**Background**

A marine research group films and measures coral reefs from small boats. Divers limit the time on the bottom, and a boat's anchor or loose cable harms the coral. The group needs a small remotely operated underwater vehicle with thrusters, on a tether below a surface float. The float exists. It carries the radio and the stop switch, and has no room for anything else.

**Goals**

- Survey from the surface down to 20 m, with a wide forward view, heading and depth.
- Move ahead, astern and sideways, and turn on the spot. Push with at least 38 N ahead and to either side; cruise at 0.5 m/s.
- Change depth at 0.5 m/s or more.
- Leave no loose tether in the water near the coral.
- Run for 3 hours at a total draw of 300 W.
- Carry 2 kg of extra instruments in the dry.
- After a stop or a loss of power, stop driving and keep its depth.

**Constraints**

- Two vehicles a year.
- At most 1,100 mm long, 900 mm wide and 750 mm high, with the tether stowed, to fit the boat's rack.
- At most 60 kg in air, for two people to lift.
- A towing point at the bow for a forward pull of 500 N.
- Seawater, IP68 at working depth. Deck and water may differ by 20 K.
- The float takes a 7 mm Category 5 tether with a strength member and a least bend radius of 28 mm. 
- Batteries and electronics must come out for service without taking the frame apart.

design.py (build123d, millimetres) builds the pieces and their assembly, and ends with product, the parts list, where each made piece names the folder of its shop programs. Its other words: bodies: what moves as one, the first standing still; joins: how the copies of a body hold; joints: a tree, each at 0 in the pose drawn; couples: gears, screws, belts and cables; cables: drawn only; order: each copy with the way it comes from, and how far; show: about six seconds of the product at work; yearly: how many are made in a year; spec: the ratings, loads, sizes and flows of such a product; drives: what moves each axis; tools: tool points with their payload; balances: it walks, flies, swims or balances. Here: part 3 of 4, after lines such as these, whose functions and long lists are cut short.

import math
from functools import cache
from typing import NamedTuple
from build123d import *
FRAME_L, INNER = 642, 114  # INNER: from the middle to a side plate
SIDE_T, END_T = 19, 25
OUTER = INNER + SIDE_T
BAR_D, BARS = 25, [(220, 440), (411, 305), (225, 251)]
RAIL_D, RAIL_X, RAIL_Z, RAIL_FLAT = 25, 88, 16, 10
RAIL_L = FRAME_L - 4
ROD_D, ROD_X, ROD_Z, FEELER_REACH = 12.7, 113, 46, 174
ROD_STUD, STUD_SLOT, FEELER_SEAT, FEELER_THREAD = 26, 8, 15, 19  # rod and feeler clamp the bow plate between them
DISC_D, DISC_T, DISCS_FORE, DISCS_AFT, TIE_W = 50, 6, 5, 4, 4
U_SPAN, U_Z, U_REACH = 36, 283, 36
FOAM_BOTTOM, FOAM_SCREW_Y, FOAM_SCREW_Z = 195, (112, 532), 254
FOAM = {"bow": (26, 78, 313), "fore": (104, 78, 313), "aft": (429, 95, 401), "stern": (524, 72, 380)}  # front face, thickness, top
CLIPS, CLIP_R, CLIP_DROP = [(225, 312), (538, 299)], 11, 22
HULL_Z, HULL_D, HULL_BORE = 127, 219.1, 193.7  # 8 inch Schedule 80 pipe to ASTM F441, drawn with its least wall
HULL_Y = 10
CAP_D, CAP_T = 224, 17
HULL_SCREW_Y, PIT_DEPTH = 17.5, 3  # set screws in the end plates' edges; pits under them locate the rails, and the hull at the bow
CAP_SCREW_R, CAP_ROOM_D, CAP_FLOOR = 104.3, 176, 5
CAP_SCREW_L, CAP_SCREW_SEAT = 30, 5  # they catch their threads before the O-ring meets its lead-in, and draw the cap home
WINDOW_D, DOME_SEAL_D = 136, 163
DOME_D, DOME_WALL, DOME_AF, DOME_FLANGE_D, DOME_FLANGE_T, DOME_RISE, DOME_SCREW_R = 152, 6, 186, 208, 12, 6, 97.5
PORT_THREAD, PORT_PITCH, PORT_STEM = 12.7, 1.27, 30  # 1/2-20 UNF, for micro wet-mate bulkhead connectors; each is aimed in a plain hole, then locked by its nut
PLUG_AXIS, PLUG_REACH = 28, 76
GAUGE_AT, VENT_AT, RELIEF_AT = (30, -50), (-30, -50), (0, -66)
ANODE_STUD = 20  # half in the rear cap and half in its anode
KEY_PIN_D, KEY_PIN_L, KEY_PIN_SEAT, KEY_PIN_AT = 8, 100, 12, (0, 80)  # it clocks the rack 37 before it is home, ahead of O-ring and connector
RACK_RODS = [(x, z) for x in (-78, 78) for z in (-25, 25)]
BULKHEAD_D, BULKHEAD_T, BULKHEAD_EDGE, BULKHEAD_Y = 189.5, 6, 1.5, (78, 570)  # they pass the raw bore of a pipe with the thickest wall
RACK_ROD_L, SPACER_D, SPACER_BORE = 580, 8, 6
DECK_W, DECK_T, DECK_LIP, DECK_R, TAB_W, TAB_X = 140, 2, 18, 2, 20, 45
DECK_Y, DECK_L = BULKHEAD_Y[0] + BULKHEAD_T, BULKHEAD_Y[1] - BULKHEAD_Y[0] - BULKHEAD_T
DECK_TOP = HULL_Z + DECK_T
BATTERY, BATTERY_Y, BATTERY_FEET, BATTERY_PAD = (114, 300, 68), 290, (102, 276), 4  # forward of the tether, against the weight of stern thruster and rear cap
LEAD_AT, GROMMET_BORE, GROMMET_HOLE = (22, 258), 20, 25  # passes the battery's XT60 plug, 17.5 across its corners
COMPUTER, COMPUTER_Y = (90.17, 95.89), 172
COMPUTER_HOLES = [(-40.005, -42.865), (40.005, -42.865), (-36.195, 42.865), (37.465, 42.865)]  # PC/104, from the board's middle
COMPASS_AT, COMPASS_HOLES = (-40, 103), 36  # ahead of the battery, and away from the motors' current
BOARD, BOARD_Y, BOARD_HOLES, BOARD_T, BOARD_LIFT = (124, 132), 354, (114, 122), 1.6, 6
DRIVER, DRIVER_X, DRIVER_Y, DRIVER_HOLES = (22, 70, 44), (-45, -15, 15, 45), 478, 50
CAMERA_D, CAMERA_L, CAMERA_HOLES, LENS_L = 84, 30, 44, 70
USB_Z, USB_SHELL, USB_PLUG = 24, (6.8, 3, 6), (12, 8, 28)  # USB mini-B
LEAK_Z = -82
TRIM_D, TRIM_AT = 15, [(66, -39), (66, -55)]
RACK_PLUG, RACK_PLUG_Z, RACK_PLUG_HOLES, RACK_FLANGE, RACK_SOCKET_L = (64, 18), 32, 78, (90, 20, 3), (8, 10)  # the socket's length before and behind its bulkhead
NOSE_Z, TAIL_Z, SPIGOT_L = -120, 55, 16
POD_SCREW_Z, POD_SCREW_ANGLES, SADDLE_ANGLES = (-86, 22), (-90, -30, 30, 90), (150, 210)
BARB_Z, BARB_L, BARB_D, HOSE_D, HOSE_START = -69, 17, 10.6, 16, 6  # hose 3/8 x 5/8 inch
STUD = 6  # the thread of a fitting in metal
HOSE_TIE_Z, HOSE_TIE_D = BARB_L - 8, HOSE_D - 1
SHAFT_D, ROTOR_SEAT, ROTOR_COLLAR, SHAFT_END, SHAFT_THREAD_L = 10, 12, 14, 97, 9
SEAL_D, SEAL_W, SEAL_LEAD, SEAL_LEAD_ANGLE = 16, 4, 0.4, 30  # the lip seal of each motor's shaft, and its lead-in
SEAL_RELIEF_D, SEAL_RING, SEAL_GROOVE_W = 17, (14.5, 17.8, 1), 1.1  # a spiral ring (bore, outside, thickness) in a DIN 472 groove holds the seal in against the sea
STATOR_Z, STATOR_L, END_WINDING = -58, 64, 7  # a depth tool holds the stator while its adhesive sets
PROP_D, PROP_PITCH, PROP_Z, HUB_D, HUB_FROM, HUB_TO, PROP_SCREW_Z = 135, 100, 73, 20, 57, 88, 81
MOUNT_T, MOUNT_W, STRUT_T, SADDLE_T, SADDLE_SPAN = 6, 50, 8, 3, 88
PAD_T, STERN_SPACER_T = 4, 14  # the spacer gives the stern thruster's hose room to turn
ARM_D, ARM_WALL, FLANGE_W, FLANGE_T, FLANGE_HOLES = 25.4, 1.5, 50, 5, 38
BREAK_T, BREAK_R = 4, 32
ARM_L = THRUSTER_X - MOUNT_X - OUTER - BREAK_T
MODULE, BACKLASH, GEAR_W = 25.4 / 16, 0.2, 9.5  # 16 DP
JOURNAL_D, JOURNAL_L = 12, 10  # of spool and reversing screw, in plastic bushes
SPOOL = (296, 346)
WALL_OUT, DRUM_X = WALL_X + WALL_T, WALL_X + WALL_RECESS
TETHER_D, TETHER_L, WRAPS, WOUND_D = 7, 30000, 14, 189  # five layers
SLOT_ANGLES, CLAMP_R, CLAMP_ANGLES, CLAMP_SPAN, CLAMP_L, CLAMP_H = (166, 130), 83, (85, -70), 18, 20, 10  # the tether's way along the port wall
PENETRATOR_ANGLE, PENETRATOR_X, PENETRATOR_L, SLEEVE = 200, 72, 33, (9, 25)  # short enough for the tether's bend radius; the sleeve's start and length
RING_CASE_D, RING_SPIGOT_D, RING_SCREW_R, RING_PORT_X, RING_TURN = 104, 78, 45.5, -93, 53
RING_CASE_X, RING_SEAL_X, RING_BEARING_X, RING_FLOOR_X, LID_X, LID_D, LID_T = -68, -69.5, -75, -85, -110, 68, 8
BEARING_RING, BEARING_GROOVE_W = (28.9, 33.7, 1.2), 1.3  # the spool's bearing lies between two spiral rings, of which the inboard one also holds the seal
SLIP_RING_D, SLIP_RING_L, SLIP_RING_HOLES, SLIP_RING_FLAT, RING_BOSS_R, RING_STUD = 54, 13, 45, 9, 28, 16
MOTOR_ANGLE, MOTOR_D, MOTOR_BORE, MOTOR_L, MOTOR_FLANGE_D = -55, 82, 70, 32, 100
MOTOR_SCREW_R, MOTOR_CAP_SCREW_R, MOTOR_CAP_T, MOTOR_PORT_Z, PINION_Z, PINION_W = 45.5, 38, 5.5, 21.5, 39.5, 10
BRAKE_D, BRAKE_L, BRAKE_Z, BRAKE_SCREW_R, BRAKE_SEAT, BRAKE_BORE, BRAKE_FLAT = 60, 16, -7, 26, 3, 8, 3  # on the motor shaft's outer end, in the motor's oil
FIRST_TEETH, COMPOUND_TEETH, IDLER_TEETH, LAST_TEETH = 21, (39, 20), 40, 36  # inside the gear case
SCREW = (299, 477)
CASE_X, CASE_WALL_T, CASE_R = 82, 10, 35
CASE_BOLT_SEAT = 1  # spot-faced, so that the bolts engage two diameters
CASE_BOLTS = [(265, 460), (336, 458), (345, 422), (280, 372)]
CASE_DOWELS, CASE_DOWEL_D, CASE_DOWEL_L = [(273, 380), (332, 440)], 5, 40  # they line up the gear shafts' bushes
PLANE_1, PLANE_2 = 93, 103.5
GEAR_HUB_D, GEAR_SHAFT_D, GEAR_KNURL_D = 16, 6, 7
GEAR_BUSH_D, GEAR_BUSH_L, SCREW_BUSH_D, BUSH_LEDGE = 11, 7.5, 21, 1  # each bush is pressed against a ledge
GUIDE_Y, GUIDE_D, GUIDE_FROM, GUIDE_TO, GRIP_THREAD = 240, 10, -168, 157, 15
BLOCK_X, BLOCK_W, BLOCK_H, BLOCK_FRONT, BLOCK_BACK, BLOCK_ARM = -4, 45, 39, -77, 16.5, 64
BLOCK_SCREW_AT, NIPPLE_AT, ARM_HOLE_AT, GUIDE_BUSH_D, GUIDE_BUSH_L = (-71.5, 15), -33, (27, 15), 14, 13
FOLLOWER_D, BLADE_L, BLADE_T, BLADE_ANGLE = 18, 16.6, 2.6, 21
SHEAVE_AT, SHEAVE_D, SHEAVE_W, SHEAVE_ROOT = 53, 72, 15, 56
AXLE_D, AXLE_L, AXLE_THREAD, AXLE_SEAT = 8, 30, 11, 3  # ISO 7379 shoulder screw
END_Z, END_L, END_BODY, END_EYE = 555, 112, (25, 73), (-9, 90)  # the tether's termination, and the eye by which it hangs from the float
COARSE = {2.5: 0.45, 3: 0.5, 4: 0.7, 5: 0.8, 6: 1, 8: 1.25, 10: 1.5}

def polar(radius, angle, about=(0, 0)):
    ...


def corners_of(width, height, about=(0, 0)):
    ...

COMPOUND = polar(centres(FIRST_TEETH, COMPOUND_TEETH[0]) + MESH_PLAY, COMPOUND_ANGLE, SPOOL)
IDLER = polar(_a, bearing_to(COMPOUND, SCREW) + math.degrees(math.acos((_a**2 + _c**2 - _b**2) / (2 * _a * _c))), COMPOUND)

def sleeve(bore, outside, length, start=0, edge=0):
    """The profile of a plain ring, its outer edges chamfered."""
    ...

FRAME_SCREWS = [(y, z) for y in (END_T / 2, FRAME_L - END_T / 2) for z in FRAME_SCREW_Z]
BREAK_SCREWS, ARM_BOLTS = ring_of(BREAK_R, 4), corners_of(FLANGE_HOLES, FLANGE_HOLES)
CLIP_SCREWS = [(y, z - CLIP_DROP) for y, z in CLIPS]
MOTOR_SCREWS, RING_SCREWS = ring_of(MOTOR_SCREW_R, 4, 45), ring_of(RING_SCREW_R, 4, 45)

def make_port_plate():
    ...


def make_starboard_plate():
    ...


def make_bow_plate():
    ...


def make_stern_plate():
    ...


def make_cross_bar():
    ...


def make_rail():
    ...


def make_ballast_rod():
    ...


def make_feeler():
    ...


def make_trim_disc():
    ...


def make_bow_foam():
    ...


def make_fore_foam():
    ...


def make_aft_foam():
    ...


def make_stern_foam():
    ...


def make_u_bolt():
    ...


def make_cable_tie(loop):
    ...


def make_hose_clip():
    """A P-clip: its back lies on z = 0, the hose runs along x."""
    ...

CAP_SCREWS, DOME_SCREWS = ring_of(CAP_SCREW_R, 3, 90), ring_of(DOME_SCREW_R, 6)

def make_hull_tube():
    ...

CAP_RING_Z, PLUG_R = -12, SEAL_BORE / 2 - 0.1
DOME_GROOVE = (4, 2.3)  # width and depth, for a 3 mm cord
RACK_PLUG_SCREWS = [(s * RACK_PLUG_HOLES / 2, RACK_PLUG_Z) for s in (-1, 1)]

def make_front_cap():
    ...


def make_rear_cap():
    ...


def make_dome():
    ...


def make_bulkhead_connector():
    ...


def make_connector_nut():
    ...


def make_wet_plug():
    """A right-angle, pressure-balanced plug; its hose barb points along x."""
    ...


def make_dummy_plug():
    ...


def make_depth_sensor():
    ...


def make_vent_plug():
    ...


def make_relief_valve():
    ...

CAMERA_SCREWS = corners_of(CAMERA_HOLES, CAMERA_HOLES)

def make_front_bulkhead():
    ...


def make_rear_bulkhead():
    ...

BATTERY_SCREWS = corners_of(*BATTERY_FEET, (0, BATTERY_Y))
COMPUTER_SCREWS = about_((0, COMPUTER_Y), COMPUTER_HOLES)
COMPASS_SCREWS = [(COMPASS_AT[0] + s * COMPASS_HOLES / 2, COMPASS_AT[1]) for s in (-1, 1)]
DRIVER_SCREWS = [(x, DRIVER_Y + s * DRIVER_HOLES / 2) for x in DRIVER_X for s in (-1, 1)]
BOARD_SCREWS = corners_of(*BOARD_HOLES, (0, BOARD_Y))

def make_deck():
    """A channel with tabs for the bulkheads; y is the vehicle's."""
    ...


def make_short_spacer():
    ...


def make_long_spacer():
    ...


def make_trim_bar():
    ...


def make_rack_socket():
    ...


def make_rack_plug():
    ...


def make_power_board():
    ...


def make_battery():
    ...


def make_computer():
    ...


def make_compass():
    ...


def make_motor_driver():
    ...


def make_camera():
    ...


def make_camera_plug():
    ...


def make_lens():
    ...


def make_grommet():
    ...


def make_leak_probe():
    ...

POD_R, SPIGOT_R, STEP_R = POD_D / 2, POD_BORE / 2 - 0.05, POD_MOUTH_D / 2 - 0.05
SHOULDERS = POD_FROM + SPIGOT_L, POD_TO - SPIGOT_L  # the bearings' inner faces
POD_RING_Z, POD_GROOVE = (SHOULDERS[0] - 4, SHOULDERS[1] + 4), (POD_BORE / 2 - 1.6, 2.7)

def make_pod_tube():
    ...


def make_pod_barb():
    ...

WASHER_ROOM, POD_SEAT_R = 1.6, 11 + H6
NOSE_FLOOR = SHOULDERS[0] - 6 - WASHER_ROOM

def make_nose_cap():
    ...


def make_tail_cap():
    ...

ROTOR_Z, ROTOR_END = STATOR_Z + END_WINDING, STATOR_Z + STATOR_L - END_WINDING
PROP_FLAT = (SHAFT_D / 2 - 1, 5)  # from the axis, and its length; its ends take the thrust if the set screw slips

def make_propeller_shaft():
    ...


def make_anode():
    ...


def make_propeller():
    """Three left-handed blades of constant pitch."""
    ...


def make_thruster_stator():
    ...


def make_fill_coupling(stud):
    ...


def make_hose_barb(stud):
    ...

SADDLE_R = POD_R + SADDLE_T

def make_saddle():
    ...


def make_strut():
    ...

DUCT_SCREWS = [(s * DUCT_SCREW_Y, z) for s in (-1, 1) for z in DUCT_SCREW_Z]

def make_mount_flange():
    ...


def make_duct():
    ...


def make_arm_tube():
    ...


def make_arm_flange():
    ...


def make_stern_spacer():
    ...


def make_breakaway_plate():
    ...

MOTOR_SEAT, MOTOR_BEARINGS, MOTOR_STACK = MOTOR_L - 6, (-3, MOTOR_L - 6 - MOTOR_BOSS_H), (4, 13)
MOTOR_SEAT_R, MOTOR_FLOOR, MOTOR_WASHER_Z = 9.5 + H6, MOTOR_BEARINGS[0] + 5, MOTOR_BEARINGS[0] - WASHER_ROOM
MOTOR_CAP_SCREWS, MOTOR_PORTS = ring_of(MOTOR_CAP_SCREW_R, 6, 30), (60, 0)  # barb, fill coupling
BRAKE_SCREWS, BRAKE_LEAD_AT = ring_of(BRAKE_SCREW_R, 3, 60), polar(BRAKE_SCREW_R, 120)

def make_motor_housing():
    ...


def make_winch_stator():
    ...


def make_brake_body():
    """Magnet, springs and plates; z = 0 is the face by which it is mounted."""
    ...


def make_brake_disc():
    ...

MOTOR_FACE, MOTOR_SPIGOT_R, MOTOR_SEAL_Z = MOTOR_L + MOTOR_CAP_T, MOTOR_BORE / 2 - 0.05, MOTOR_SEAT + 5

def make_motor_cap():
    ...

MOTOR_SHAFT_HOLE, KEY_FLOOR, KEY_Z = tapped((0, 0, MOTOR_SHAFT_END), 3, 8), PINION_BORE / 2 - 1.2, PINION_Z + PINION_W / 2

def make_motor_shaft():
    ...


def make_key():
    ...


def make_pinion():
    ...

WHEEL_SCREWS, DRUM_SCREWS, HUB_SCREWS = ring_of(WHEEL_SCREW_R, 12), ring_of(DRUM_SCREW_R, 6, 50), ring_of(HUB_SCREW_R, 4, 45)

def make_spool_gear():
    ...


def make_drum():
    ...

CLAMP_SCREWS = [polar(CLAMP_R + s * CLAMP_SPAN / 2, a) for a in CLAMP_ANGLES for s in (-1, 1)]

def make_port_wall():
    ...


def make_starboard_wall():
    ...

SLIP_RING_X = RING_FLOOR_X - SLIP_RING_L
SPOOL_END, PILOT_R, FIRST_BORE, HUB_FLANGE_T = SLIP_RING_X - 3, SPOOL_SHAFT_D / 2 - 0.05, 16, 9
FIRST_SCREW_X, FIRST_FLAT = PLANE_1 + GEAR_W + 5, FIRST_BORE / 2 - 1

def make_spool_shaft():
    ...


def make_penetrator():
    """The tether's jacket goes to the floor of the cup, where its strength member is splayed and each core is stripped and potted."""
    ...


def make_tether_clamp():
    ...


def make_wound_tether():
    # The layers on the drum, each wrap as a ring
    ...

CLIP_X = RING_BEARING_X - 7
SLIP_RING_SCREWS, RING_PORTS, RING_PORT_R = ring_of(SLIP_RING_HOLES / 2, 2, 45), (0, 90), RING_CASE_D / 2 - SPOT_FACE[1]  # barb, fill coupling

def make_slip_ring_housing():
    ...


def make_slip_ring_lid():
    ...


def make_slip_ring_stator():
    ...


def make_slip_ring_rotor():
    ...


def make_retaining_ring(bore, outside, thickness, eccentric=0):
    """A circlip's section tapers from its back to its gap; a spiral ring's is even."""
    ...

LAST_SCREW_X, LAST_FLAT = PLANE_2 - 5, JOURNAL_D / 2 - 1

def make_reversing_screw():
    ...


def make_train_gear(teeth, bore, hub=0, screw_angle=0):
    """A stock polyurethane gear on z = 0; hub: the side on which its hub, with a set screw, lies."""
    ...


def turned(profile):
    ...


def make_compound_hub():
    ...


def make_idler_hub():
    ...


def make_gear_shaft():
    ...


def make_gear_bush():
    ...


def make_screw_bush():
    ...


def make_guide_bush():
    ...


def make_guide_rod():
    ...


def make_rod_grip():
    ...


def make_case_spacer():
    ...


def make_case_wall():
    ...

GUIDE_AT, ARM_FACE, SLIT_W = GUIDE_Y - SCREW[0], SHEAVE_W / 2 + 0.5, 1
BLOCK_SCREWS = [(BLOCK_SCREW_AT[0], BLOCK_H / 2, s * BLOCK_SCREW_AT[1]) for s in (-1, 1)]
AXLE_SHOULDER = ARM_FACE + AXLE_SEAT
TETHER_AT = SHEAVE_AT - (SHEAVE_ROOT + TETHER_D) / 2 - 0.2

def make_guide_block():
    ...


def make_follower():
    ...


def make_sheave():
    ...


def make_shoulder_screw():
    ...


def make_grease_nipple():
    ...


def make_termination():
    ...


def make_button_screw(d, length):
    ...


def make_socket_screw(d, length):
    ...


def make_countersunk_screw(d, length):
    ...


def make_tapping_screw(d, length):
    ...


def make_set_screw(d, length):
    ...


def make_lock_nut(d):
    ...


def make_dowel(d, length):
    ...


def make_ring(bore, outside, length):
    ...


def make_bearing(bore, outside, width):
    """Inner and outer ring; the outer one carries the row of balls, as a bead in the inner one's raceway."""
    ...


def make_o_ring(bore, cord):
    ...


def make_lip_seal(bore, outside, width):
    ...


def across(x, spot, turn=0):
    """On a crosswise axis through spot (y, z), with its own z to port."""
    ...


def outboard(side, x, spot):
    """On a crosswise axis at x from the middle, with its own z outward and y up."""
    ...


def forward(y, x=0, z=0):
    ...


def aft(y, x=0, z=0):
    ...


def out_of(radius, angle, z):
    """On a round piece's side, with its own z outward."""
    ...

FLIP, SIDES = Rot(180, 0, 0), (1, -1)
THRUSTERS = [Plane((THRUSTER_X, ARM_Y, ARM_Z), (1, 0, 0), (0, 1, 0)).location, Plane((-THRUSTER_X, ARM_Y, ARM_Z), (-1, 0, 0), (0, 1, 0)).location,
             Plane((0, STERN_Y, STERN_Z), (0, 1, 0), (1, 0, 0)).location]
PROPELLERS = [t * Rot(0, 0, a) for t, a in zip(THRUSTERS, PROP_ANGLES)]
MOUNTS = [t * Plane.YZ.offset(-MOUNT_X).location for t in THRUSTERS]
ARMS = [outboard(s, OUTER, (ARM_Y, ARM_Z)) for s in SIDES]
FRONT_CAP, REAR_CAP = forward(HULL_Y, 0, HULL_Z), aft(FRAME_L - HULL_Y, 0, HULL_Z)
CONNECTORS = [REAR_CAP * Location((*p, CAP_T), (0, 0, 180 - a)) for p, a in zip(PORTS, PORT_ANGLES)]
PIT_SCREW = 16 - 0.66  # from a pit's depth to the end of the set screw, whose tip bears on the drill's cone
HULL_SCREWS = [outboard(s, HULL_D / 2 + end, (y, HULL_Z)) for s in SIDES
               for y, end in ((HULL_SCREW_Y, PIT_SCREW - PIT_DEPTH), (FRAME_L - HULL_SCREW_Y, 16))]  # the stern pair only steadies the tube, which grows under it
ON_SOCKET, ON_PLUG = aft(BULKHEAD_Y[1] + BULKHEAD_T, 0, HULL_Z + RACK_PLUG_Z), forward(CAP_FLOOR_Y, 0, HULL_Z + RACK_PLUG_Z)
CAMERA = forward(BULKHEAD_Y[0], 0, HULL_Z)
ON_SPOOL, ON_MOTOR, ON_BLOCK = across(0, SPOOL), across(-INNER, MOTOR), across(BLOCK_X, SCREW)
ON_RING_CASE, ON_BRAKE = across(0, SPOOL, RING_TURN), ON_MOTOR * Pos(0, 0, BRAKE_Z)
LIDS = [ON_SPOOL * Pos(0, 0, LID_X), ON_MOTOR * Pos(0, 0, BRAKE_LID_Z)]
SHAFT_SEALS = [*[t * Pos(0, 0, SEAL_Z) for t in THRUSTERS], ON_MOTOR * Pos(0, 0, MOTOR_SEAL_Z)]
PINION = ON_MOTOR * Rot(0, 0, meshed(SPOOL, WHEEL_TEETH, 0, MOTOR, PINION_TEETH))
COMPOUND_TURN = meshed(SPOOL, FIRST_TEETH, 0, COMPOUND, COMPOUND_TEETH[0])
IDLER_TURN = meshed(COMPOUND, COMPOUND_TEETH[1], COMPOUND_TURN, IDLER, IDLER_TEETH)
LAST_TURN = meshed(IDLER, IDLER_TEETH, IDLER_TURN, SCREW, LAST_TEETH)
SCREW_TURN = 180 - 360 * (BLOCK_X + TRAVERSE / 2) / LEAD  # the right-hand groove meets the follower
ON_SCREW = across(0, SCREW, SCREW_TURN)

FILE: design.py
FOLLOWER = ON_BLOCK * Plane((0, 0, 0), x_dir=(0, 1, 0), z_dir=(1, 0, 0)).location * Rot(0, 0, -BLADE_ANGLE)
SHEAVE = (SCREW[0] + SHEAVE_AT, SCREW[1])
TETHER_Y = SCREW[0] + TETHER_AT
DISC_Y = [END_T + k * DISC_T for k in range(DISCS_FORE)] + [FRAME_L - END_T - (k + 1) * DISC_T for k in range(DISCS_AFT)]
TIES = [(1, END_T + DISCS_FORE * DISC_T), (1, FRAME_L - END_T - DISCS_AFT * DISC_T - TIE_W), (-1, END_T), (-1, FRAME_L - END_T - TIE_W)]
MOTOR_FITTINGS = [ON_MOTOR * out_of(MOTOR_D / 2, a, MOTOR_PORT_Z) for a in MOTOR_PORTS]
RING_FITTINGS = [ON_RING_CASE * out_of(RING_PORT_R, a, RING_PORT_X) for a in RING_PORTS]
PENETRATOR = ON_SPOOL * out_of(PILOT_R, PENETRATOR_ANGLE, PENETRATOR_X)
POD_BARBS = [t * out_of(POD_R, 180, BARB_Z) for t in THRUSTERS]
HOSE_ENDS = [*POD_BARBS, MOTOR_FITTINGS[0], RING_FITTINGS[0]]
PLUG_BARBS = [c * out_of(PLUG_REACH - BARB_L, 0, PLUG_AXIS) for c in CONNECTORS[:5]]

if __name__ == "__main__":
    cross_bar, rail, ballast_rod, feeler, trim_disc, cable_tie, hose_clip = make_cross_bar(), make_rail(), make_ballast_rod(), make_feeler(), make_trim_disc(), make_cable_tie(ROD_D), make_hose_clip()
    connector, wet_plug, short_spacer, long_spacer, driver = make_bulkhead_connector(), make_wet_plug(), make_short_spacer(), make_long_spacer(), make_motor_driver()
    pod_tube, pod_barb, nose_cap, tail_cap, propeller_shaft, propeller, anode = make_pod_tube(), make_pod_barb(), make_nose_cap(), make_tail_cap(), make_propeller_shaft(), make_propeller(), make_anode()
    saddle, strut, mount_flange, duct, arm_tube, arm_flange, breakaway = make_saddle(), make_strut(), make_mount_flange(), make_duct(), make_arm_tube(), make_arm_flange(), make_breakaway_plate()
    stator, rotor, fill_coupling, hose_barb = make_thruster_stator(), make_ring(ROTOR_SEAT, 23, ROTOR_END - ROTOR_Z), make_fill_coupling(STUD), make_hose_barb(STUD)
    pod_bearing, motor_bearing, ring_bearing = make_bearing(10, 22, 6), make_bearing(10, 19, 5), make_bearing(20, 32, 7)
    pod_ring, hull_ring, shaft_seal, wave_washer = make_o_ring(41, 2), make_o_ring(192, 3.5), make_lip_seal(SHAFT_D, SEAL_D, SEAL_W), make_ring(17, 21.7, WASHER_ROOM)
    clamp, gear_shaft, gear_bush, screw_bush, guide_bush, rod_grip = make_tether_clamp(), make_gear_shaft(), make_gear_bush(), make_screw_bush(), make_guide_bush(), make_rod_grip()
    button, socket, countersunk = map(cache, (make_button_screw, make_socket_screw, make_countersunk_screw))
    set_screw, nut, ring = map(cache, (make_set_screw, make_lock_nut, make_ring))
    rack_rod, trim_bar = turned(sleeve(0, 5, RACK_ROD_L, -RACK_ROD_L, 0.6)), make_trim_bar()
    tapping_screw, hose_tie, connector_nut, case_dowel = make_tapping_screw(4.2, 16), make_cable_tie(HOSE_TIE_D), make_connector_nut(), make_dowel(CASE_DOWEL_D, CASE_DOWEL_L)
    lid, lid_ring, lid_clip = make_slip_ring_lid(), make_o_ring(64, 2), make_retaining_ring(64, 71, 1.2)
    seal_clip, bearing_clip = make_retaining_ring(*SEAL_RING), make_retaining_ring(*BEARING_RING)

    assembly = Compound(children=[
        aft(HULL_Y, 0, HULL_Z) * make_hull_tube(),  # Hull tube-1
        forward(END_T) * make_bow_plate(),  # Bow plate-1
        aft(FRAME_L - END_T) * make_stern_plate(),  # Stern plate-1
        across(INNER, (0, 0)) * make_port_plate(),  # Port plate-1
        across(-OUTER, (0, 0)) * make_starboard_plate(),  # Starboard plate-1
        *[outboard(s, OUTER, p) * button(8, 40) for s in SIDES for p in FRAME_SCREWS],  # Frame screw
        *[across(0, p) * cross_bar for p in BARS],  # Cross bar
        *[outboard(s, OUTER, p) * button(8, 35) for s in SIDES for p in BARS],  # Bar screw
        *[heading((FRAME_L - s * RAIL_L) / 2, s * RAIL_X, RAIL_Z) * rail for s, heading in zip(SIDES, (aft, forward))],  # Rail
        *[outboard(s, RAIL_X + RAIL_D / 2 - PIT_DEPTH + PIT_SCREW, (y, RAIL_Z)) * set_screw(6, 16) for s in SIDES for y in (END_T / 2, FRAME_L - END_T / 2)],  # Rail screw
        *[p * set_screw(6, 16) for p in HULL_SCREWS],  # Hull screw
        *[aft(END_T, s * ROD_X, ROD_Z) * ballast_rod for s in SIDES],  # Ballast rod
        *[aft(FEELER_SEAT, s * ROD_X, ROD_Z) * feeler for s in SIDES],  # Feeler
        *[aft(y, ROD_X, ROD_Z) * trim_disc for y in DISC_Y],  # Trim disc
        *[aft(y, s * ROD_X, ROD_Z) * cable_tie for s, y in TIES],  # Cable tie
        forward(0, 0, U_Z) * make_u_bolt(),  # U-bolt-1
        *[aft(END_T, s * U_SPAN / 2, U_Z) * ring(6.4, 12, 1.6) for s in SIDES],  # U-bolt washer

        *[aft(END_T + 1.6, s * U_SPAN / 2, U_Z) * nut(6) for s in SIDES],  # U-bolt nut
        forward(sum(FOAM["bow"][:2])) * make_bow_foam(),  # Bow foam-1
        forward(sum(FOAM["fore"][:2])) * make_fore_foam(),  # Fore foam-1
        forward(sum(FOAM["aft"][:2])) * make_aft_foam(),  # Aft foam-1
        forward(sum(FOAM["stern"][:2])) * make_stern_foam(),  # Stern foam-1
        *[outboard(s, OUTER, (y, FOAM_SCREW_Z)) * button(5, 45) for s in SIDES for y in FOAM_SCREW_Y],  # Foam screw
        *[outboard(s, OUTER, p) * hose_clip for s in SIDES for p in CLIPS],  # Hose clip
        *[outboard(s, OUTER + 3, p) * button(4, 16) for s in SIDES for p in CLIP_SCREWS],  # Clip screw

        FRONT_CAP * make_front_cap(),  # Front cap-1
        REAR_CAP * make_rear_cap(),  # Rear cap-1
        *[c * Pos(0, 0, CAP_RING_Z) * hull_ring for c in (FRONT_CAP, REAR_CAP)],  # Hull O-ring
        *[c * Pos(*p, CAP_T - CAP_SCREW_SEAT) * socket(4, CAP_SCREW_L) for c in (FRONT_CAP, REAR_CAP) for p in CAP_SCREWS],  # Cap screw
        FRONT_CAP * Pos(0, 0, CAP_T - DOME_GROOVE[1] / 2) * make_o_ring(DOME_SEAL_D - 3, 3),  # Dome O-ring-1
        FRONT_CAP * Pos(0, 0, CAP_T) * make_dome(),  # Dome-1
        *[FRONT_CAP * Pos(*p, CAP_T + DOME_FLANGE_T) * socket(5, 20) for p in DOME_SCREWS],  # Dome screw
        *[c * connector for c in CONNECTORS],  # Bulkhead connector
        *[c * Pos(0, 0, -CAP_T - CAP_FLOOR) * FLIP * connector_nut for c in CONNECTORS],  # Connector nut
        *[c * wet_plug for c in CONNECTORS[:5]],  # Wet plug
        CONNECTORS[5] * make_dummy_plug(),  # Dummy plug-1
        REAR_CAP * Pos(*GAUGE_AT, CAP_T) * make_depth_sensor(),  # Depth sensor-1
        REAR_CAP * Pos(*VENT_AT, CAP_T) * make_vent_plug(),  # Vent plug-1
        REAR_CAP * Pos(*RELIEF_AT, CAP_T) * make_relief_valve(),  # Relief valve-1
        REAR_CAP * Pos(0, 0, CAP_T + ANODE_STUD / 2) * set_screw(6, ANODE_STUD),  # Anode stud-1
        REAR_CAP * Pos(*KEY_PIN_AT, KEY_PIN_SEAT - CAP_FLOOR) * FLIP * make_dowel(KEY_PIN_D, KEY_PIN_L),  # Key pin-1

        *[forward(HULL_Y + CAP_FLOOR - 10, x, HULL_Z + z) * rack_rod for x, z in RACK_RODS],  # Rack rod
        *[aft(HULL_Y + CAP_FLOOR, x, HULL_Z + z) * short_spacer for x, z in RACK_RODS],  # Short spacer
        *[aft(DECK_Y, x, HULL_Z + z) * long_spacer for x, z in RACK_RODS],  # Long spacer
        *[aft(BULKHEAD_Y[1] + BULKHEAD_T, x, HULL_Z + z) * nut(5) for x, z in RACK_RODS],  # Rack nut
        aft(BULKHEAD_Y[0], 0, HULL_Z) * make_front_bulkhead(),  # Front bulkhead-1
        aft(BULKHEAD_Y[1], 0, HULL_Z) * make_rear_bulkhead(),  # Rear bulkhead-1
        *[aft(DECK_Y, x, HULL_Z + z) * trim_bar for x, z in TRIM_AT],  # Trim bar
        *[heading(y, x, HULL_Z + z) * button(5, 16) for heading, y in ((forward, BULKHEAD_Y[0]), (aft, BULKHEAD_Y[1] + BULKHEAD_T)) for x, z in TRIM_AT],  # Trim screw
        ON_SOCKET * make_rack_socket(),  # Rack socket-1
        *[ON_SOCKET * Pos(x, 0, RACK_FLANGE[2]) * button(4, 16) for x, _ in RACK_PLUG_SCREWS],  # Socket screw
        *[ON_SOCKET * Pos(x, 0, -BULKHEAD_T) * FLIP * nut(4) for x, _ in RACK_PLUG_SCREWS],  # Socket nut
        ON_PLUG * make_rack_plug(),  # Rack plug-1
        *[ON_PLUG * Pos(x, 0, RACK_FLANGE[2]) * button(4, 10) for x, _ in RACK_PLUG_SCREWS],  # Plug screw
        Pos(0, 0, HULL_Z) * make_deck(),  # Deck-1
        Pos(*LEAD_AT, HULL_Z) * make_grommet(),  # Grommet-1
        Pos(0, BATTERY_Y, HULL_Z) * make_battery(),  # Battery-1
        *[Pos(*p, DECK_TOP) * button(5, 12) for p in BATTERY_SCREWS],  # Battery screw
        Pos(0, COMPUTER_Y, DECK_TOP) * make_computer(),  # Computer-1
        Pos(*COMPASS_AT, DECK_TOP) * make_compass(),  # Compass-1
        *[Pos(x, DRIVER_Y, DECK_TOP) * driver for x in DRIVER_X],  # Motor driver
        *[Pos(*p, HULL_Z) * FLIP * button(3, 8) for p in COMPUTER_SCREWS + COMPASS_SCREWS + DRIVER_SCREWS],  # Deck screw
        *[Pos(*p, HULL_Z) * ring(3, 4.2, DECK_T + BOARD_LIFT) for p in BOARD_SCREWS],  # Standoff
        Pos(0, BOARD_Y, DECK_TOP + BOARD_LIFT) * make_power_board(),  # Power board-1
        *[Pos(*p, DECK_TOP + BOARD_LIFT + BOARD_T) * button(3, 8) for p in BOARD_SCREWS],  # Board screw
        CAMERA * make_camera(),  # Camera-1
        CAMERA * Pos(0, 0, CAMERA_L) * make_lens(),  # Lens-1
        CAMERA * Pos(0, USB_Z) * make_camera_plug(),  # Camera plug-1
        *[CAMERA * Pos(*p, -BULKHEAD_T) * FLIP * button(3, 12) for p in CAMERA_SCREWS],  # Camera screw
        aft(BULKHEAD_Y[1] + BULKHEAD_T, 0, HULL_Z + LEAK_Z) * make_leak_probe(),  # Leak probe-1
        forward(BULKHEAD_Y[1], 0, HULL_Z + LEAK_Z) * button(3, 12),  # Probe screw-1

        *[t * pod_tube for t in THRUSTERS],  # Pod tube
        *[p * pod_barb for p in POD_BARBS],  # Pod barb
        *[t * nose_cap for t in THRUSTERS],  # Nose cap
        *[t * tail_cap for t in THRUSTERS],  # Tail cap
        *[t * Pos(0, 0, z) * pod_ring for t in THRUSTERS for z in POD_RING_Z],  # Pod O-ring
        *[t * out_of(POD_R, a, z) * countersunk(3, 8) for t in THRUSTERS for z in POD_SCREW_Z for a in POD_SCREW_ANGLES],  # Pod screw
        *[t * Pos(0, 0, STATOR_Z) * stator for t in THRUSTERS],  # Thruster stator
        *[p * Pos(0, 0, ROTOR_Z) * rotor for p in PROPELLERS],  # Thruster rotor
        *[p * propeller_shaft for p in PROPELLERS],  # Propeller shaft
        *[t * Pos(0, 0, z) * pod_bearing[0] for t in THRUSTERS for z in (SHOULDERS[0] - 6, SHOULDERS[1])],  # Pod bearing inner
        *[t * Pos(0, 0, z) * pod_bearing[1] for t in THRUSTERS for z in (SHOULDERS[0] - 6, SHOULDERS[1])],  # Pod bearing outer
        *[t * Pos(0, 0, NOSE_FLOOR) * wave_washer for t in THRUSTERS],  # Wave washer
        *[p * shaft_seal for p in SHAFT_SEALS],  # Shaft seal
        *[p * Pos(0, 0, -SEAL_LEAD - SEAL_RING[2]) * seal_clip for p in SHAFT_SEALS],  # Seal retaining ring
        *[p * fill_coupling for p in [t * Pos(0, 0, NOSE_Z) * FLIP for t in THRUSTERS] + [MOTOR_FITTINGS[1]]],  # Fill coupling
        *[p * propeller for p in PROPELLERS],  # Propeller
        *[p * out_of(PROP_FLAT[0] + 5, 180, PROP_SCREW_Z) * set_screw(4, 5) for p in PROPELLERS],  # Propeller screw
        *[p * anode for p in [p * Pos(0, 0, HUB_TO) for p in PROPELLERS] + [REAR_CAP * Pos(0, 0, CAP_T)]],  # Anode
        *[t * saddle for t in THRUSTERS],  # Saddle
        *[t * Plane.XZ.offset(-STRUT_T / 2).location * strut for t in THRUSTERS],  # Strut
        *[m * mount_flange for m in MOUNTS],  # Mount flange
        *[t * out_of(SADDLE_R, a, z) * socket(3, 12) for t in THRUSTERS for z in POD_SCREW_Z for a in SADDLE_ANGLES],  # Saddle screw
        *[t * duct for t in THRUSTERS],  # Duct
        *[m * Pos(*p, 0) * FLIP * tapping_screw for m in MOUNTS for p in DUCT_SCREWS],  # Duct screw
        *[a * Pos(0, 0, BREAK_T) * arm_tube for a in ARMS],  # Arm tube
        *[a * Pos(0, 0, BREAK_T + z) * arm_flange for a in ARMS for z in (0, ARM_L - FLANGE_T)],  # Arm flange
        *[m * Pos(*p, -FLANGE_T) * FLIP * ring(5.3, 10, 1) for m in MOUNTS[:2] for p in ARM_BOLTS],  # Mount washer
        *[m * Pos(*p, -FLANGE_T - 1) * FLIP * button(5, 12) for m in MOUNTS[:2] for p in ARM_BOLTS],  # Mount screw
        *[a * breakaway for a in ARMS],  # Breakaway plate
        *[a * Pos(*p, 0) * FLIP * button(5, 16) for a in ARMS for p in ARM_BOLTS],  # Arm bolt
        *[a * Pos(*p, BREAK_T + FLANGE_T) * nut(5) for a in ARMS for p in ARM_BOLTS],  # Arm nut
        *[a * Pos(*p, BREAK_T) * button(5, 16) for a in ARMS for p in BREAK_SCREWS],  # Breakaway screw
        MOUNTS[2] * Pos(0, 0, -STERN_SPACER_T) * make_stern_spacer(),  # Stern spacer-1
        *[MOUNTS[2] * Pos(*p, -STERN_SPACER_T - END_T) * FLIP * button(5, 45) for p in ARM_BOLTS],  # Stern screw

        ON_MOTOR * make_motor_housing(),  # Motor housing-1
        ON_MOTOR * make_motor_cap(),  # Motor cap-1
        ON_MOTOR * Pos(0, 0, MOTOR_SEAT + 3.25) * make_o_ring(66, 2),  # Motor O-ring-1
        *[ON_MOTOR * Pos(*p, MOTOR_FACE) * button(3, 12) for p in MOTOR_CAP_SCREWS],  # Motor cap screw
        *[ON_MOTOR * Pos(*p, -SIDE_T) * FLIP * button(4, 25) for p in MOTOR_SCREWS],  # Motor screw
        ON_MOTOR * Pos(0, 0, MOTOR_STACK[0]) * make_winch_stator(),  # Winch stator-1
        PINION * Pos(0, 0, MOTOR_STACK[0]) * make_ring(ROTOR_SEAT, 41, MOTOR_STACK[1]),  # Winch rotor-1
        PINION * make_motor_shaft(),  # Motor shaft-1
        *[ON_MOTOR * Pos(0, 0, z) * motor_bearing[0] for z in MOTOR_BEARINGS],  # Motor bearing inner
        *[ON_MOTOR * Pos(0, 0, z) * motor_bearing[1] for z in MOTOR_BEARINGS],  # Motor bearing outer
        ON_MOTOR * Pos(0, 0, MOTOR_WASHER_Z) * make_ring(15, 18.7, WASHER_ROOM),  # Motor wave washer-1
        ON_BRAKE * make_brake_body(),  # Brake body-1
        PINION * Pos(0, 0, BRAKE_Z) * make_brake_disc(),  # Brake disc-1
        *[ON_BRAKE * Pos(*p, BRAKE_SEAT - BRAKE_L) * FLIP * socket(3, 20) for p in BRAKE_SCREWS],  # Brake screw
        PINION * Pos(KEY_FLOOR, 0, KEY_Z) * make_key(),  # Pinion key-1
        PINION * Pos(0, 0, PINION_Z) * make_pinion(),  # Pinion-1
        PINION * Pos(0, 0, PINION_Z + PINION_W) * make_ring(3.2, 10, 1),  # Pinion washer-1
        PINION * Pos(0, 0, PINION_Z + PINION_W + 1) * button(3, 8),  # Pinion screw-1
        MOTOR_FITTINGS[0] * hose_barb,  # Hose barb-1
        *[p * hose_tie for p in [p * Pos(0, 0, HOSE_TIE_Z) for p in HOSE_ENDS + PLUG_BARBS] + [PENETRATOR * Pos(0, 0, PENETRATOR_L - 2 * TIE_W)]],  # Hose tie

        ON_SPOOL * make_spool_shaft(),  # Spool shaft-1
        ON_SPOOL * make_drum(),  # Drum-1
        ON_SPOOL * make_port_wall(),  # Port wall-1
        ON_SPOOL * make_starboard_wall(),  # Starboard wall-1
        *[ON_SPOOL * f * Pos(p[0], s * p[1], WALL_OUT + 1.5 * (s < 0)) * button(5, 20) for s, f in ((1, Pos()), (-1, FLIP)) for p in DRUM_SCREWS],  # Drum screw
        *[ON_SPOOL * f * Pos(*p, WALL_OUT + 1.5 * (s < 0)) * button(4, 16) for s, f in ((1, Pos()), (-1, FLIP)) for p in HUB_SCREWS],  # Hub screw
        ON_SPOOL * Pos(0, 0, -WALL_OUT - GEAR_W) * make_spool_gear(),  # Spool gear-1
        *[ON_SPOOL * Pos(*p, 0.1 - WALL_OUT - GEAR_W) * FLIP * countersunk(4, 18) for p in WHEEL_SCREWS],  # Gear screw
        ON_SPOOL * make_wound_tether(),  # Tether-1
        *[ON_SPOOL * Location((*polar(CLAMP_R, a), WALL_OUT), (0, 0, a)) * clamp for a in CLAMP_ANGLES],  # Tether clamp
        *[ON_SPOOL * Pos(*p, WALL_OUT + CLAMP_H) * button(4, 18) for p in CLAMP_SCREWS],  # Clamp screw
        PENETRATOR * make_penetrator(),  # Penetrator-1
        PENETRATOR * Pos(0, 0, SLEEVE[0]) * make_ring(BARB_D, HOSE_TIE_D, SLEEVE[1]),  # Tether sleeve-1
        ON_RING_CASE * make_slip_ring_housing(),  # Slip ring housing-1
        RING_FITTINGS[0] * make_hose_barb(RING_STUD),  # Housing barb-1
        RING_FITTINGS[1] * make_fill_coupling(RING_STUD),  # Housing coupling-1
        *[ON_RING_CASE * Pos(*p, -OUTER) * FLIP * button(5, 30) for p in RING_SCREWS],  # Housing screw
        ON_SPOOL * Pos(0, 0, RING_SEAL_X - SEAL_W) * make_lip_seal(22, 30, SEAL_W),  # Spool seal-1
        ON_SPOOL * Pos(0, 0, CLIP_X) * ring_bearing[0],  # Housing bearing inner-1
        ON_SPOOL * Pos(0, 0, CLIP_X) * ring_bearing[1],  # Housing bearing outer-1
        *[ON_SPOOL * Pos(0, 0, x) * bearing_clip for x in (CLIP_X - BEARING_RING[2], RING_BEARING_X)],  # Bearing retaining ring
        ON_RING_CASE * Pos(0, 0, SLIP_RING_X) * make_slip_ring_stator(),  # Slip ring brushes-1
        ON_SPOOL * Pos(0, 0, SLIP_RING_X) * make_slip_ring_rotor(),  # Slip ring rotor-1
        ON_SPOOL * Pos(0, 0, SLIP_RING_X - 1.2) * make_retaining_ring(19, 23, 1.2, 0.6),  # Rotor retaining ring-1
        *[ON_RING_CASE * Pos(*p, SLIP_RING_X) * FLIP * button(3, 20) for p in SLIP_RING_SCREWS],  # Slip ring screw
        *[p * lid for p in LIDS],  # Slip ring lid
        *[p * Pos(0, 0, -LID_T / 2) * lid_ring for p in LIDS],  # Lid O-ring
        *[p * Pos(0, 0, -LID_T - 1.2) * lid_clip for p in LIDS],  # Lid retaining ring

        across(CASE_X, (0, 0)) * make_case_wall(),  # Case wall-1
        across(CASE_X + CASE_WALL_T, (0, 0)) * make_case_spacer(),  # Case spacer-1
        *[across(OUTER - CASE_BOLT_SEAT, p) * button(5, 50) for p in CASE_BOLTS],  # Case bolt
        *[across(CASE_X, p) * case_dowel for p in CASE_DOWELS],  # Case dowel
        across(PLANE_1, SPOOL) * make_train_gear(FIRST_TEETH, FIRST_BORE, 1),  # First gear-1
        across(PLANE_1, COMPOUND, COMPOUND_TURN) * make_train_gear(COMPOUND_TEETH[0], GEAR_HUB_D),  # Second gear-1
        across(PLANE_2, COMPOUND, COMPOUND_TURN) * make_train_gear(COMPOUND_TEETH[1], GEAR_HUB_D),  # Third gear-1
        across(PLANE_2, IDLER, IDLER_TURN) * make_train_gear(IDLER_TEETH, GEAR_HUB_D),  # Idler gear-1
        across(PLANE_2, SCREW, LAST_TURN) * make_train_gear(LAST_TEETH, JOURNAL_D, -1, SCREW_TURN - LAST_TURN),  # Screw gear-1
        *[p * set_screw(4, 6) for p in (ON_SPOOL * out_of(FIRST_FLAT + 6, 0, FIRST_SCREW_X), ON_SCREW * out_of(LAST_FLAT + 6, 0, LAST_SCREW_X))],  # Gear set screw
        across(0, COMPOUND) * make_compound_hub(),  # Compound hub-1
        across(0, IDLER) * make_idler_hub(),  # Idler hub-1
        *[across(0, p) * gear_shaft for p in (COMPOUND, IDLER)],  # Gear shaft
        *[across(x, p) * gear_bush for x in (CASE_X + CASE_WALL_T - GEAR_BUSH_L, INNER) for p in (COMPOUND, IDLER)],  # Gear bush
        ON_SCREW * make_reversing_screw(),  # Reversing screw-1
        *[outboard(s, INNER, p) * screw_bush for s, p in ((1, SCREW), (-1, SCREW), (1, SPOOL))],  # Screw bush
        across(0, (GUIDE_Y, SCREW[1])) * make_guide_rod(),  # Guide rod-1
        *[outboard(s, INNER, (GUIDE_Y, SCREW[1])) * FLIP * rod_grip for s in SIDES],  # Rod grip
        ON_BLOCK * make_guide_block(),  # Guide block-1
        FOLLOWER * make_follower(),  # Follower-1
        *[ON_BLOCK * Pos(GUIDE_AT, 0, z) * guide_bush for z in (BLOCK_W / 2 - GUIDE_BUSH_L, -BLOCK_W / 2)],  # Guide bush
        *[ON_BLOCK * Pos(p[0], p[1] - 4, p[2]) * Rot(-90, 0, 0) * socket(3, 25) for p in BLOCK_SCREWS],  # Block screw
        ON_BLOCK * Pos(NIPPLE_AT, BLOCK_H / 2, 0) * Rot(-90, 0, 0) * make_grease_nipple(),  # Grease nipple-1
        across(BLOCK_X, SHEAVE) * make_sheave(),  # Sheave-1
        across(BLOCK_X + AXLE_SHOULDER, SHEAVE) * FLIP * make_shoulder_screw(),  # Sheave axle-1
        Pos(BLOCK_X, TETHER_Y, END_Z) * make_termination(),  # Termination-1
    ])


# ================================================================ the product
def made(name, material, finish, **more):
    return {name: {"folder": name.lower().replace(" ", "_"), "material": material, "finish": finish, **more}}


def bought(name, what, finish="stainless steel", **more):
    return {name: {"bought": what, "finish": finish, **more}}


def unit(name, what, finish, material, grams, *threads, **more):
    return bought(name, what, finish, material=material, grams=grams, **({"threads": list(threads)} if threads else {}), **more)


def thread(male, d, start, end, spot=(0, 0), pitch=None):
    return {"male": male, "d": d, "pitch": pitch or COARSE[d], "from": [*spot, start], "to": [*spot, end]}


def side_thread(d, outer, inner, angle, z):
    return {"male": False, "d": d, "pitch": COARSE[d], "from": [*polar(outer, angle), z], "to": [*polar(inner, angle), z]}


STAINLESS, ALUMINIUM, ACETAL = "stainless steel 316", "aluminium 6061-T6", "acetal (POM)"
BRONZE, FREE_CUTTING = "phosphor bronze", "free-cutting steel 11SMnPb30"
WHITE, BLACK, BRIGHT, ANODISED, CREAM = "white plastic", "black plastic", "stainless steel", "black anodise", "#e6dcae plastic"
THRUSTER_MOTOR = "frameless brushless motor 30 V, 70 W in at 2.3 A, 0.43 N m at 115 rad/s, 160 rad/s unloaded, with Hall sensors"
WINCH_MOTOR = "frameless brushless motor 30 V, 75 W in at 2.5 A, 0.5 N m at 100 rad/s, with Hall sensors"
BRAKE = "spring-applied brake for running in oil, 1 N m, released by 28 V 10 W"
SLIP_RING = "pancake slip ring, 20 mm bore, 8 ways, 2 A, 100 Mbit/s, with a keyed socket on its rotor"
# All fasteners are A4 stainless. Those in metal threads of thrusters and winch, and the anodes, go in with medium threadlocker; taper threads with sealant;
# the others in aluminium with jointing paste, which also fills the thruster mounts' faces against the stainless steel.
SCREWS = {
    "Frame screw": "ISO7380 M8x40", "Bar screw": "ISO7380 M8x35", "Rail screw": "ISO4026 M6x16", "Hull screw": "ISO4026 M6x16",
    "Anode stud": f"ISO4026 M6x{ANODE_STUD}", "Key pin": f"ISO2338 {KEY_PIN_D}x{KEY_PIN_L}", "Case dowel": f"ISO2338 {CASE_DOWEL_D}x{CASE_DOWEL_L}",
    "U-bolt washer": "ISO7089 M6", "U-bolt nut": "ISO7040 M6",
    "Foam screw": "ISO7380 M5x45", "Clip screw": "ISO7380 M4x16",
    "Dome screw": "ISO4762 M5x20", "Rack rod": f"ROD M5x{RACK_ROD_L}", "Rack nut": "ISO7040 M5", "Battery screw": "ISO7380 M5x12",
    "Trim screw": "ISO7380 M5x16", "Socket screw": "ISO7380 M4x16", "Socket nut": "ISO10511 M4", "Plug screw": "ISO7380 M4x10",
    "Deck screw": "ISO7380 M3x8", "Standoff": "STANDOFF M3x8",
    "Board screw": "ISO7380 M3x8", "Camera screw": "ISO7380 M3x12", "Probe screw": "ISO7380 M3x12", "Pod screw": "ISO10642 M3x8",
    "Propeller screw": "ISO4026 M4x5", "Saddle screw": "ISO4762 M3x12", "Duct screw": "TAPPING 4.2x16", "Mount washer": "ISO7089 M5",
    "Mount screw": "ISO7380 M5x12", "Arm bolt": "ISO7380 M5x16", "Arm nut": "ISO7040 M5", "Breakaway screw": "ISO7380 M5x16", "Stern screw": "ISO7380 M5x45",
    "Motor cap screw": "ISO7380 M3x12", "Motor screw": "ISO7380 M4x25", "Brake screw": "ISO4762 M3x20",
    "Pinion screw": "ISO7380 M3x8", "Drum screw": "ISO7380 M5x20", "Hub screw": "ISO7380 M4x16", "Gear screw": "ISO10642 M4x18", "Clamp screw": "ISO7380 M4x18",
    "Housing screw": "ISO7380 M5x30", "Slip ring screw": "ISO7380 M3x20",
    "Case bolt": "ISO7380 M5x50", "Gear set screw": "ISO4026 M4x6", "Block screw": "ISO4762 M3x25",
}
O_RINGS = {"Hull O-ring": "192x3.5", "Dome O-ring": "160x3", "Pod O-ring": "41x2", "Motor O-ring": "66x2", "Lid O-ring": "64x2"}
BEARINGS = {"Pod bearing": 6900, "Motor bearing": 6800, "Housing bearing": 6804}
PIECES = [
    *[made(n, "HDPE", WHITE) for n in ("Port plate", "Starboard plate", "Bow plate", "Stern plate")],
    made("Case spacer", "HDPE", WHITE),  # UHMW
    made("Hull tube", "PVC", "#33373b plastic"),  # CPVC
    *[made(n, "foam", CREAM) for n in ("Bow foam", "Fore foam", "Aft foam", "Stern foam")],  # rigid closed-cell polyurethane of 100 kg/m3

    *[made(n, ACETAL, BLACK) for n in ("Cross bar", "Front bulkhead", "Rear bulkhead", "Breakaway plate", "Stern spacer", "Motor cap", "Drum", "Port wall",
                                       "Starboard wall", "Tether clamp", "Slip ring housing", "Slip ring lid", "Reversing screw")],
    *[made(n, ACETAL, WHITE) for n in ("Spool gear", "Guide block", "Sheave", "Gear bush", "Screw bush", "Guide bush")],
    *[made(n, "ABS", WHITE) for n in ("Case wall", "Compound hub", "Idler hub")],
    *[made(n, STAINLESS, BRIGHT) for n in ("Rail", "Pod tube", "Pod barb", "Nose cap", "Tail cap", "Arm tube", "Arm flange", "Motor shaft", "Gear shaft",
                                           "Guide rod")],
    made("Follower", BRONZE, "bronze"), made("Trim bar", FREE_CUTTING, "zinc steel"),
    *[made(n, ALUMINIUM, ANODISED) for n in ("Rear cap", "Saddle", "Strut", "Mount flange", "Motor housing", "Spool shaft")],
    *[made(n, ALUMINIUM, "aluminium") for n in ("Short spacer", "Long spacer")],
    made("Deck", "aluminium 5052-H32", "aluminium"), made("Power board", "FR4", "green plastic"), made("Duct", "PA12", "#86b82a plastic"),
    made("Trim disc", "mild steel S235", "dark grey paint"),
    made("Front cap", ALUMINIUM, ANODISED, threads=[thread(False, 5, -CAP_FLOOR, 12 - CAP_FLOOR, p) for p in RACK_RODS]),
    made("Ballast rod", STAINLESS, BRIGHT, threads=[thread(True, 8, -2.5, -ROD_STUD)]),
    made("Feeler", ACETAL, WHITE, threads=[thread(False, 8, 0, -FEELER_THREAD)]),
    made("Propeller shaft", STAINLESS, BRIGHT, threads=[thread(True, 6, HUB_TO + 2, SHAFT_END)]),
    made("Anode", "zinc", "zinc", threads=[thread(False, 6, 0, SHAFT_THREAD_L + 2)]),
    *[bought(n, what) for n, what in SCREWS.items()], bought("Cap screw", f"ISO4762 M4x{CAP_SCREW_L}", "blackened steel", material=STAINLESS),
    *[bought(n, f"ORING {size}", "black rubber", material="rubber NBR") for n, size in O_RINGS.items()],
    *[bought(f"{n} {ring}", f"BEARING {size}") for n, size in BEARINGS.items() for ring in ("inner", "outer")],
    unit("U-bolt", "marine U-bolt M6 with collar plate", BRIGHT, STAINLESS, 55,
         *[thread(True, 6, -END_T + 4, -END_T - 11, (s * U_SPAN / 2, 0)) for s in SIDES]),
    unit("Cable tie", "nylon cable tie 4 mm, a clip round the rod", BLACK, "PA6", 1),
    unit("Hose tie", "stainless band tie 4 mm, a clip round the hose", BRIGHT, STAINLESS, 3),
    unit("Hose clip", "nylon P-clip 18 mm", WHITE, "PA6", 2),
    unit("Dome", "acrylic dome port 6 inch with hexagonal flange", "clear", "acrylic", 440),
    unit("Bulkhead connector", "wet-mate bulkhead connector, 12 pins, 300 V 5 A, 1/2-20, with O-ring", BLACK, STAINLESS, 55,
         thread(True, PORT_THREAD, 0, -PORT_STEM, pitch=PORT_PITCH)),
    unit("Connector nut", "thin hexagon nut 1/2-20", BRIGHT, STAINLESS, 9, thread(False, PORT_THREAD, 0, 6, pitch=PORT_PITCH)),
    unit("Wet plug", "wet-mate plug, 12 pins, keyed, with locking sleeve, right angle, oil-filled, barb for 3/8 inch hose, 300 V 5 A", "black rubber",
         "rubber CR", 35),
    unit("Dummy plug", "wet-mate blanking plug with locking sleeve", "black rubber", "rubber CR", 10),
    unit("Rack socket", "blind-mate socket, 60 contacts, 250 V 5 A, insert floating 2 mm each way, mated from 6 to 12 mm deep", BLACK, "PBT-GF30", 40),
    unit("Rack plug", "blind-mate plug, 60 contacts, 250 V 5 A, side entry", BLACK, "PBT-GF30", 65),
    unit("Depth sensor", "pressure sensor 30 bar 5 V, M10, with O-ring", ANODISED, ALUMINIUM, 15, thread(True, 10, 0, -CAP_T - CAP_FLOOR - 8)),
    unit("Vent plug", "vacuum test plug M10 with O-ring", ANODISED, ALUMINIUM, 8, thread(True, 10, 0, -16)),
    unit("Relief valve", "pressure relief valve M10, opens outward at 0.35 bar, with O-ring", ANODISED, ALUMINIUM, 12, thread(True, 10, 0, -16)),
    unit("Battery", "lithium-ion battery pack 8S12P 29.6 V 31 Ah, 30 A, with protection board and thermistor", "blue plastic", "ABS", 4900,
         *[thread(False, 5, 0, -12, p) for p in corners_of(*BATTERY_FEET)]),
    unit("Computer", "PC/104 computer stack 5 V 8 W with Ethernet, serial and I/O boards", "green plastic", "FR4", 330,
         *[thread(False, 3, 0, 8, p) for p in COMPUTER_HOLES]),
    unit("Compass", "attitude and heading sensor 5 V 0.3 W", "orange plastic", "ABS", 30, *[thread(False, 3, 0, 8, (s * COMPASS_HOLES / 2, 0)) for s in SIDES]),
    unit("Motor driver", "brushless motor driver 12-48 V, 5 A, 10 A peak, Hall inputs, RS-485", ANODISED, ALUMINIUM, 110,
         *[thread(False, 3, 0, 8, (0, s * DRIVER_HOLES / 2)) for s in SIDES]),
    unit("Camera", "colour camera 5 V 2 W, USB, C mount", BLACK, ALUMINIUM, 220, thread(False, 25.4, CAMERA_L, CAMERA_L - 6, pitch=0.794),
         *[thread(False, 3, 0, 8, p) for p in CAMERA_SCREWS]),
    unit("Camera plug", "USB mini-B plug, moulded on its lead", BLACK, "PVC", 4),
    unit("Lens", "fisheye lens 185 degrees, C mount", BLACK, "glass", 210, thread(True, 25.4, 0, -4, pitch=0.794)),
    unit("Grommet", f"rubber grommet {GROMMET_BORE} x {GROMMET_HOLE}", "black rubber", "rubber EPDM", 2),
    unit("Leak probe", "leak sensor 5 V", "blue plastic", "ABS", 4, thread(False, 3, 0, 7)),
    unit("Thruster stator", THRUSTER_MOTOR, "copper", "electrical steel M270-35A", 430), unit("Thruster rotor", THRUSTER_MOTOR, BRIGHT, "steel", 118),
    unit("Winch stator", WINCH_MOTOR, "copper", "electrical steel M270-35A", 210), unit("Winch rotor", WINCH_MOTOR, BRIGHT, "steel", 110),
    unit("Wave washer", "wave washer 17x21.7 for a 22 mm bearing, 49 N, FREE 2.8", BRIGHT, "stainless spring steel 301", 0.4),
    unit("Motor wave washer", "wave washer 15x18.7 for a 19 mm bearing, 35 N, FREE 2.6", BRIGHT, "stainless spring steel 301", 0.3),
    unit("Brake body", BRAKE, "zinc steel", "steel", 250), unit("Brake disc", BRAKE, "bronze", "steel", 30),
    unit("Shaft seal", "spring-energised lip seal 10x16x4, graphite-filled PTFE", BLACK, "PTFE", 1),
    unit("Spool seal", "spring-energised lip seal 22x30x4, unfilled UHMW polyethylene", WHITE, "HDPE", 1),
    unit("Fill coupling", "valved quick coupling, M8x1 taper", "chrome", STAINLESS, 18, thread(True, 8, 0, -STUD, pitch=1)),
    unit("Hose barb", "hose barb 3/8 inch, M8x1 taper", BRIGHT, STAINLESS, 8, thread(True, 8, 0, -STUD, pitch=1)),
    unit("Housing coupling", "valved quick coupling, M8x1 long thread, with O-ring", "chrome", STAINLESS, 21, thread(True, 8, 0, -RING_STUD, pitch=1)),
    unit("Housing barb", "hose barb 3/8 inch, M8x1 long thread, with O-ring", BRIGHT, STAINLESS, 10, thread(True, 8, 0, -RING_STUD, pitch=1)),
    unit("Propeller", f"three-blade propeller {PROP_D} x {PROP_PITCH}, left-handed, 10 mm bore", "#6f787e paint", "aluminium A356", 85,
         side_thread(4, HUB_D / 2, SHAFT_D / 2, 180, PROP_SCREW_Z)),
    unit("Pinion", "stainless spur gear 16 DP, 18 teeth, 8 mm bore with keyway", BRIGHT, STAINLESS, 46),
    unit("Pinion key", "parallel key DIN 6885 A 2x2x6", BRIGHT, STAINLESS, 0.2), unit("Pinion washer", "shaft-end washer 3.2x10x1", BRIGHT, STAINLESS, 0.6),
    unit("Tether", f"tether line 7 mm, Category 5 wire with strength member, {TETHER_L // 1000} m, wound on its spool", "#d9d93c plastic", "TPU", 1290),
    unit("Penetrator", f"potted cable penetrator for 7 mm cable, {PENETRATOR_L} mm long, M10x1 taper", ANODISED, ALUMINIUM, 8, thread(True, 10, 0, -STUD, pitch=1)),
    unit("Tether sleeve", f"clear PVC hose 3/8 inch, {SLEEVE[1]} long", "clear", "PVC", 3),
    unit("Termination", "moulded tether termination with lifting eye, strain relief and plug for the float", "black rubber", "rubber CR", 55),
    unit("Slip ring brushes", SLIP_RING, BLACK, "PBT-GF30", 35), unit("Slip ring rotor", SLIP_RING, "brass", "brass C360", 20),
    unit("Bearing retaining ring", "spiral retaining ring 32x1.2", BRIGHT, "stainless spring steel 301", 2, flexible=True),
    unit("Seal retaining ring", "spiral retaining ring 17x1", BRIGHT, "stainless spring steel 301", 0.6, flexible=True),
    unit("Rotor retaining ring", "circlip DIN 471 20x1.2", BRIGHT, "stainless spring steel 301", 1.5, flexible=True),
    unit("Lid retaining ring", "spiral retaining ring 68x1.2", BRIGHT, "stainless spring steel 301", 6, flexible=True),
    unit("First gear", "polyurethane spur gear 16 DP, 21 teeth, with hub", CREAM, "polyurethane", 10, side_thread(4, 13, FIRST_BORE / 2, 0, GEAR_W + 5)),
    unit("Second gear", "polyurethane spur gear 16 DP, 39 teeth", CREAM, "polyurethane", 31),
    unit("Third gear", "polyurethane spur gear 16 DP, 20 teeth", CREAM, "polyurethane", 7),
    unit("Idler gear", "polyurethane spur gear 16 DP, 40 teeth", CREAM, "polyurethane", 33),
    unit("Screw gear", "polyurethane spur gear 16 DP, 36 teeth, with hub", CREAM, "polyurethane", 32,
         side_thread(4, 13, JOURNAL_D / 2, SCREW_TURN - LAST_TURN, -5)),
    unit("Rod grip", "nylon cord grip M16x1.5, a collet clamp for 10 mm", CREAM, "PA6", 6, thread(True, 16, 0, -GRIP_THREAD, pitch=1.5)),
    unit("Sheave axle", f"shoulder screw ISO 7379 {AXLE_D}x{AXLE_L} M6", BRIGHT, STAINLESS, 19, thread(True, 6, 0, -AXLE_THREAD)),
    unit("Grease nipple", "grease nipple DIN 71412 M6, long thread", BRIGHT, STAINLESS, 3, thread(True, 6, 0, -10)),
]


def some(name, count, lot=0):
    """The names of that many copies of a piece, after lot earlier sets of them."""
    return [f"{name}-{lot * count + k + 1}" for k in range(count)]


def one(names, lot=0):
    return [f"{name}-{lot + 1}" for name in names.split(", ")]


def point(place, x=0, y=0, z=0):
    return [round(v, 3) for v in (place * Pos(x, y, z)).position]


def way(place, x=0, y=0, z=0):
    return [round(a - b, 3) for a, b in zip(point(place, x, y, z), point(place))]


def put(copies, side=None, travel=40, **more):
    return {"put": [copies] if isinstance(copies, str) else copies, **({"from": list(side), "travel": travel} if side else {}), **more}


def group(name, *steps):
    return {"group": name, "steps": list(steps)}


def bearing(name, number):
    return one(f"{name} inner, {name} outer", number - 1)


PORT, STARBOARD, AFT, FORE = (1, 0, 0), (-1, 0, 0), (0, 1, 0), (0, -1, 0)
THRUSTER_NAMES = ("port", "starboard", "stern")
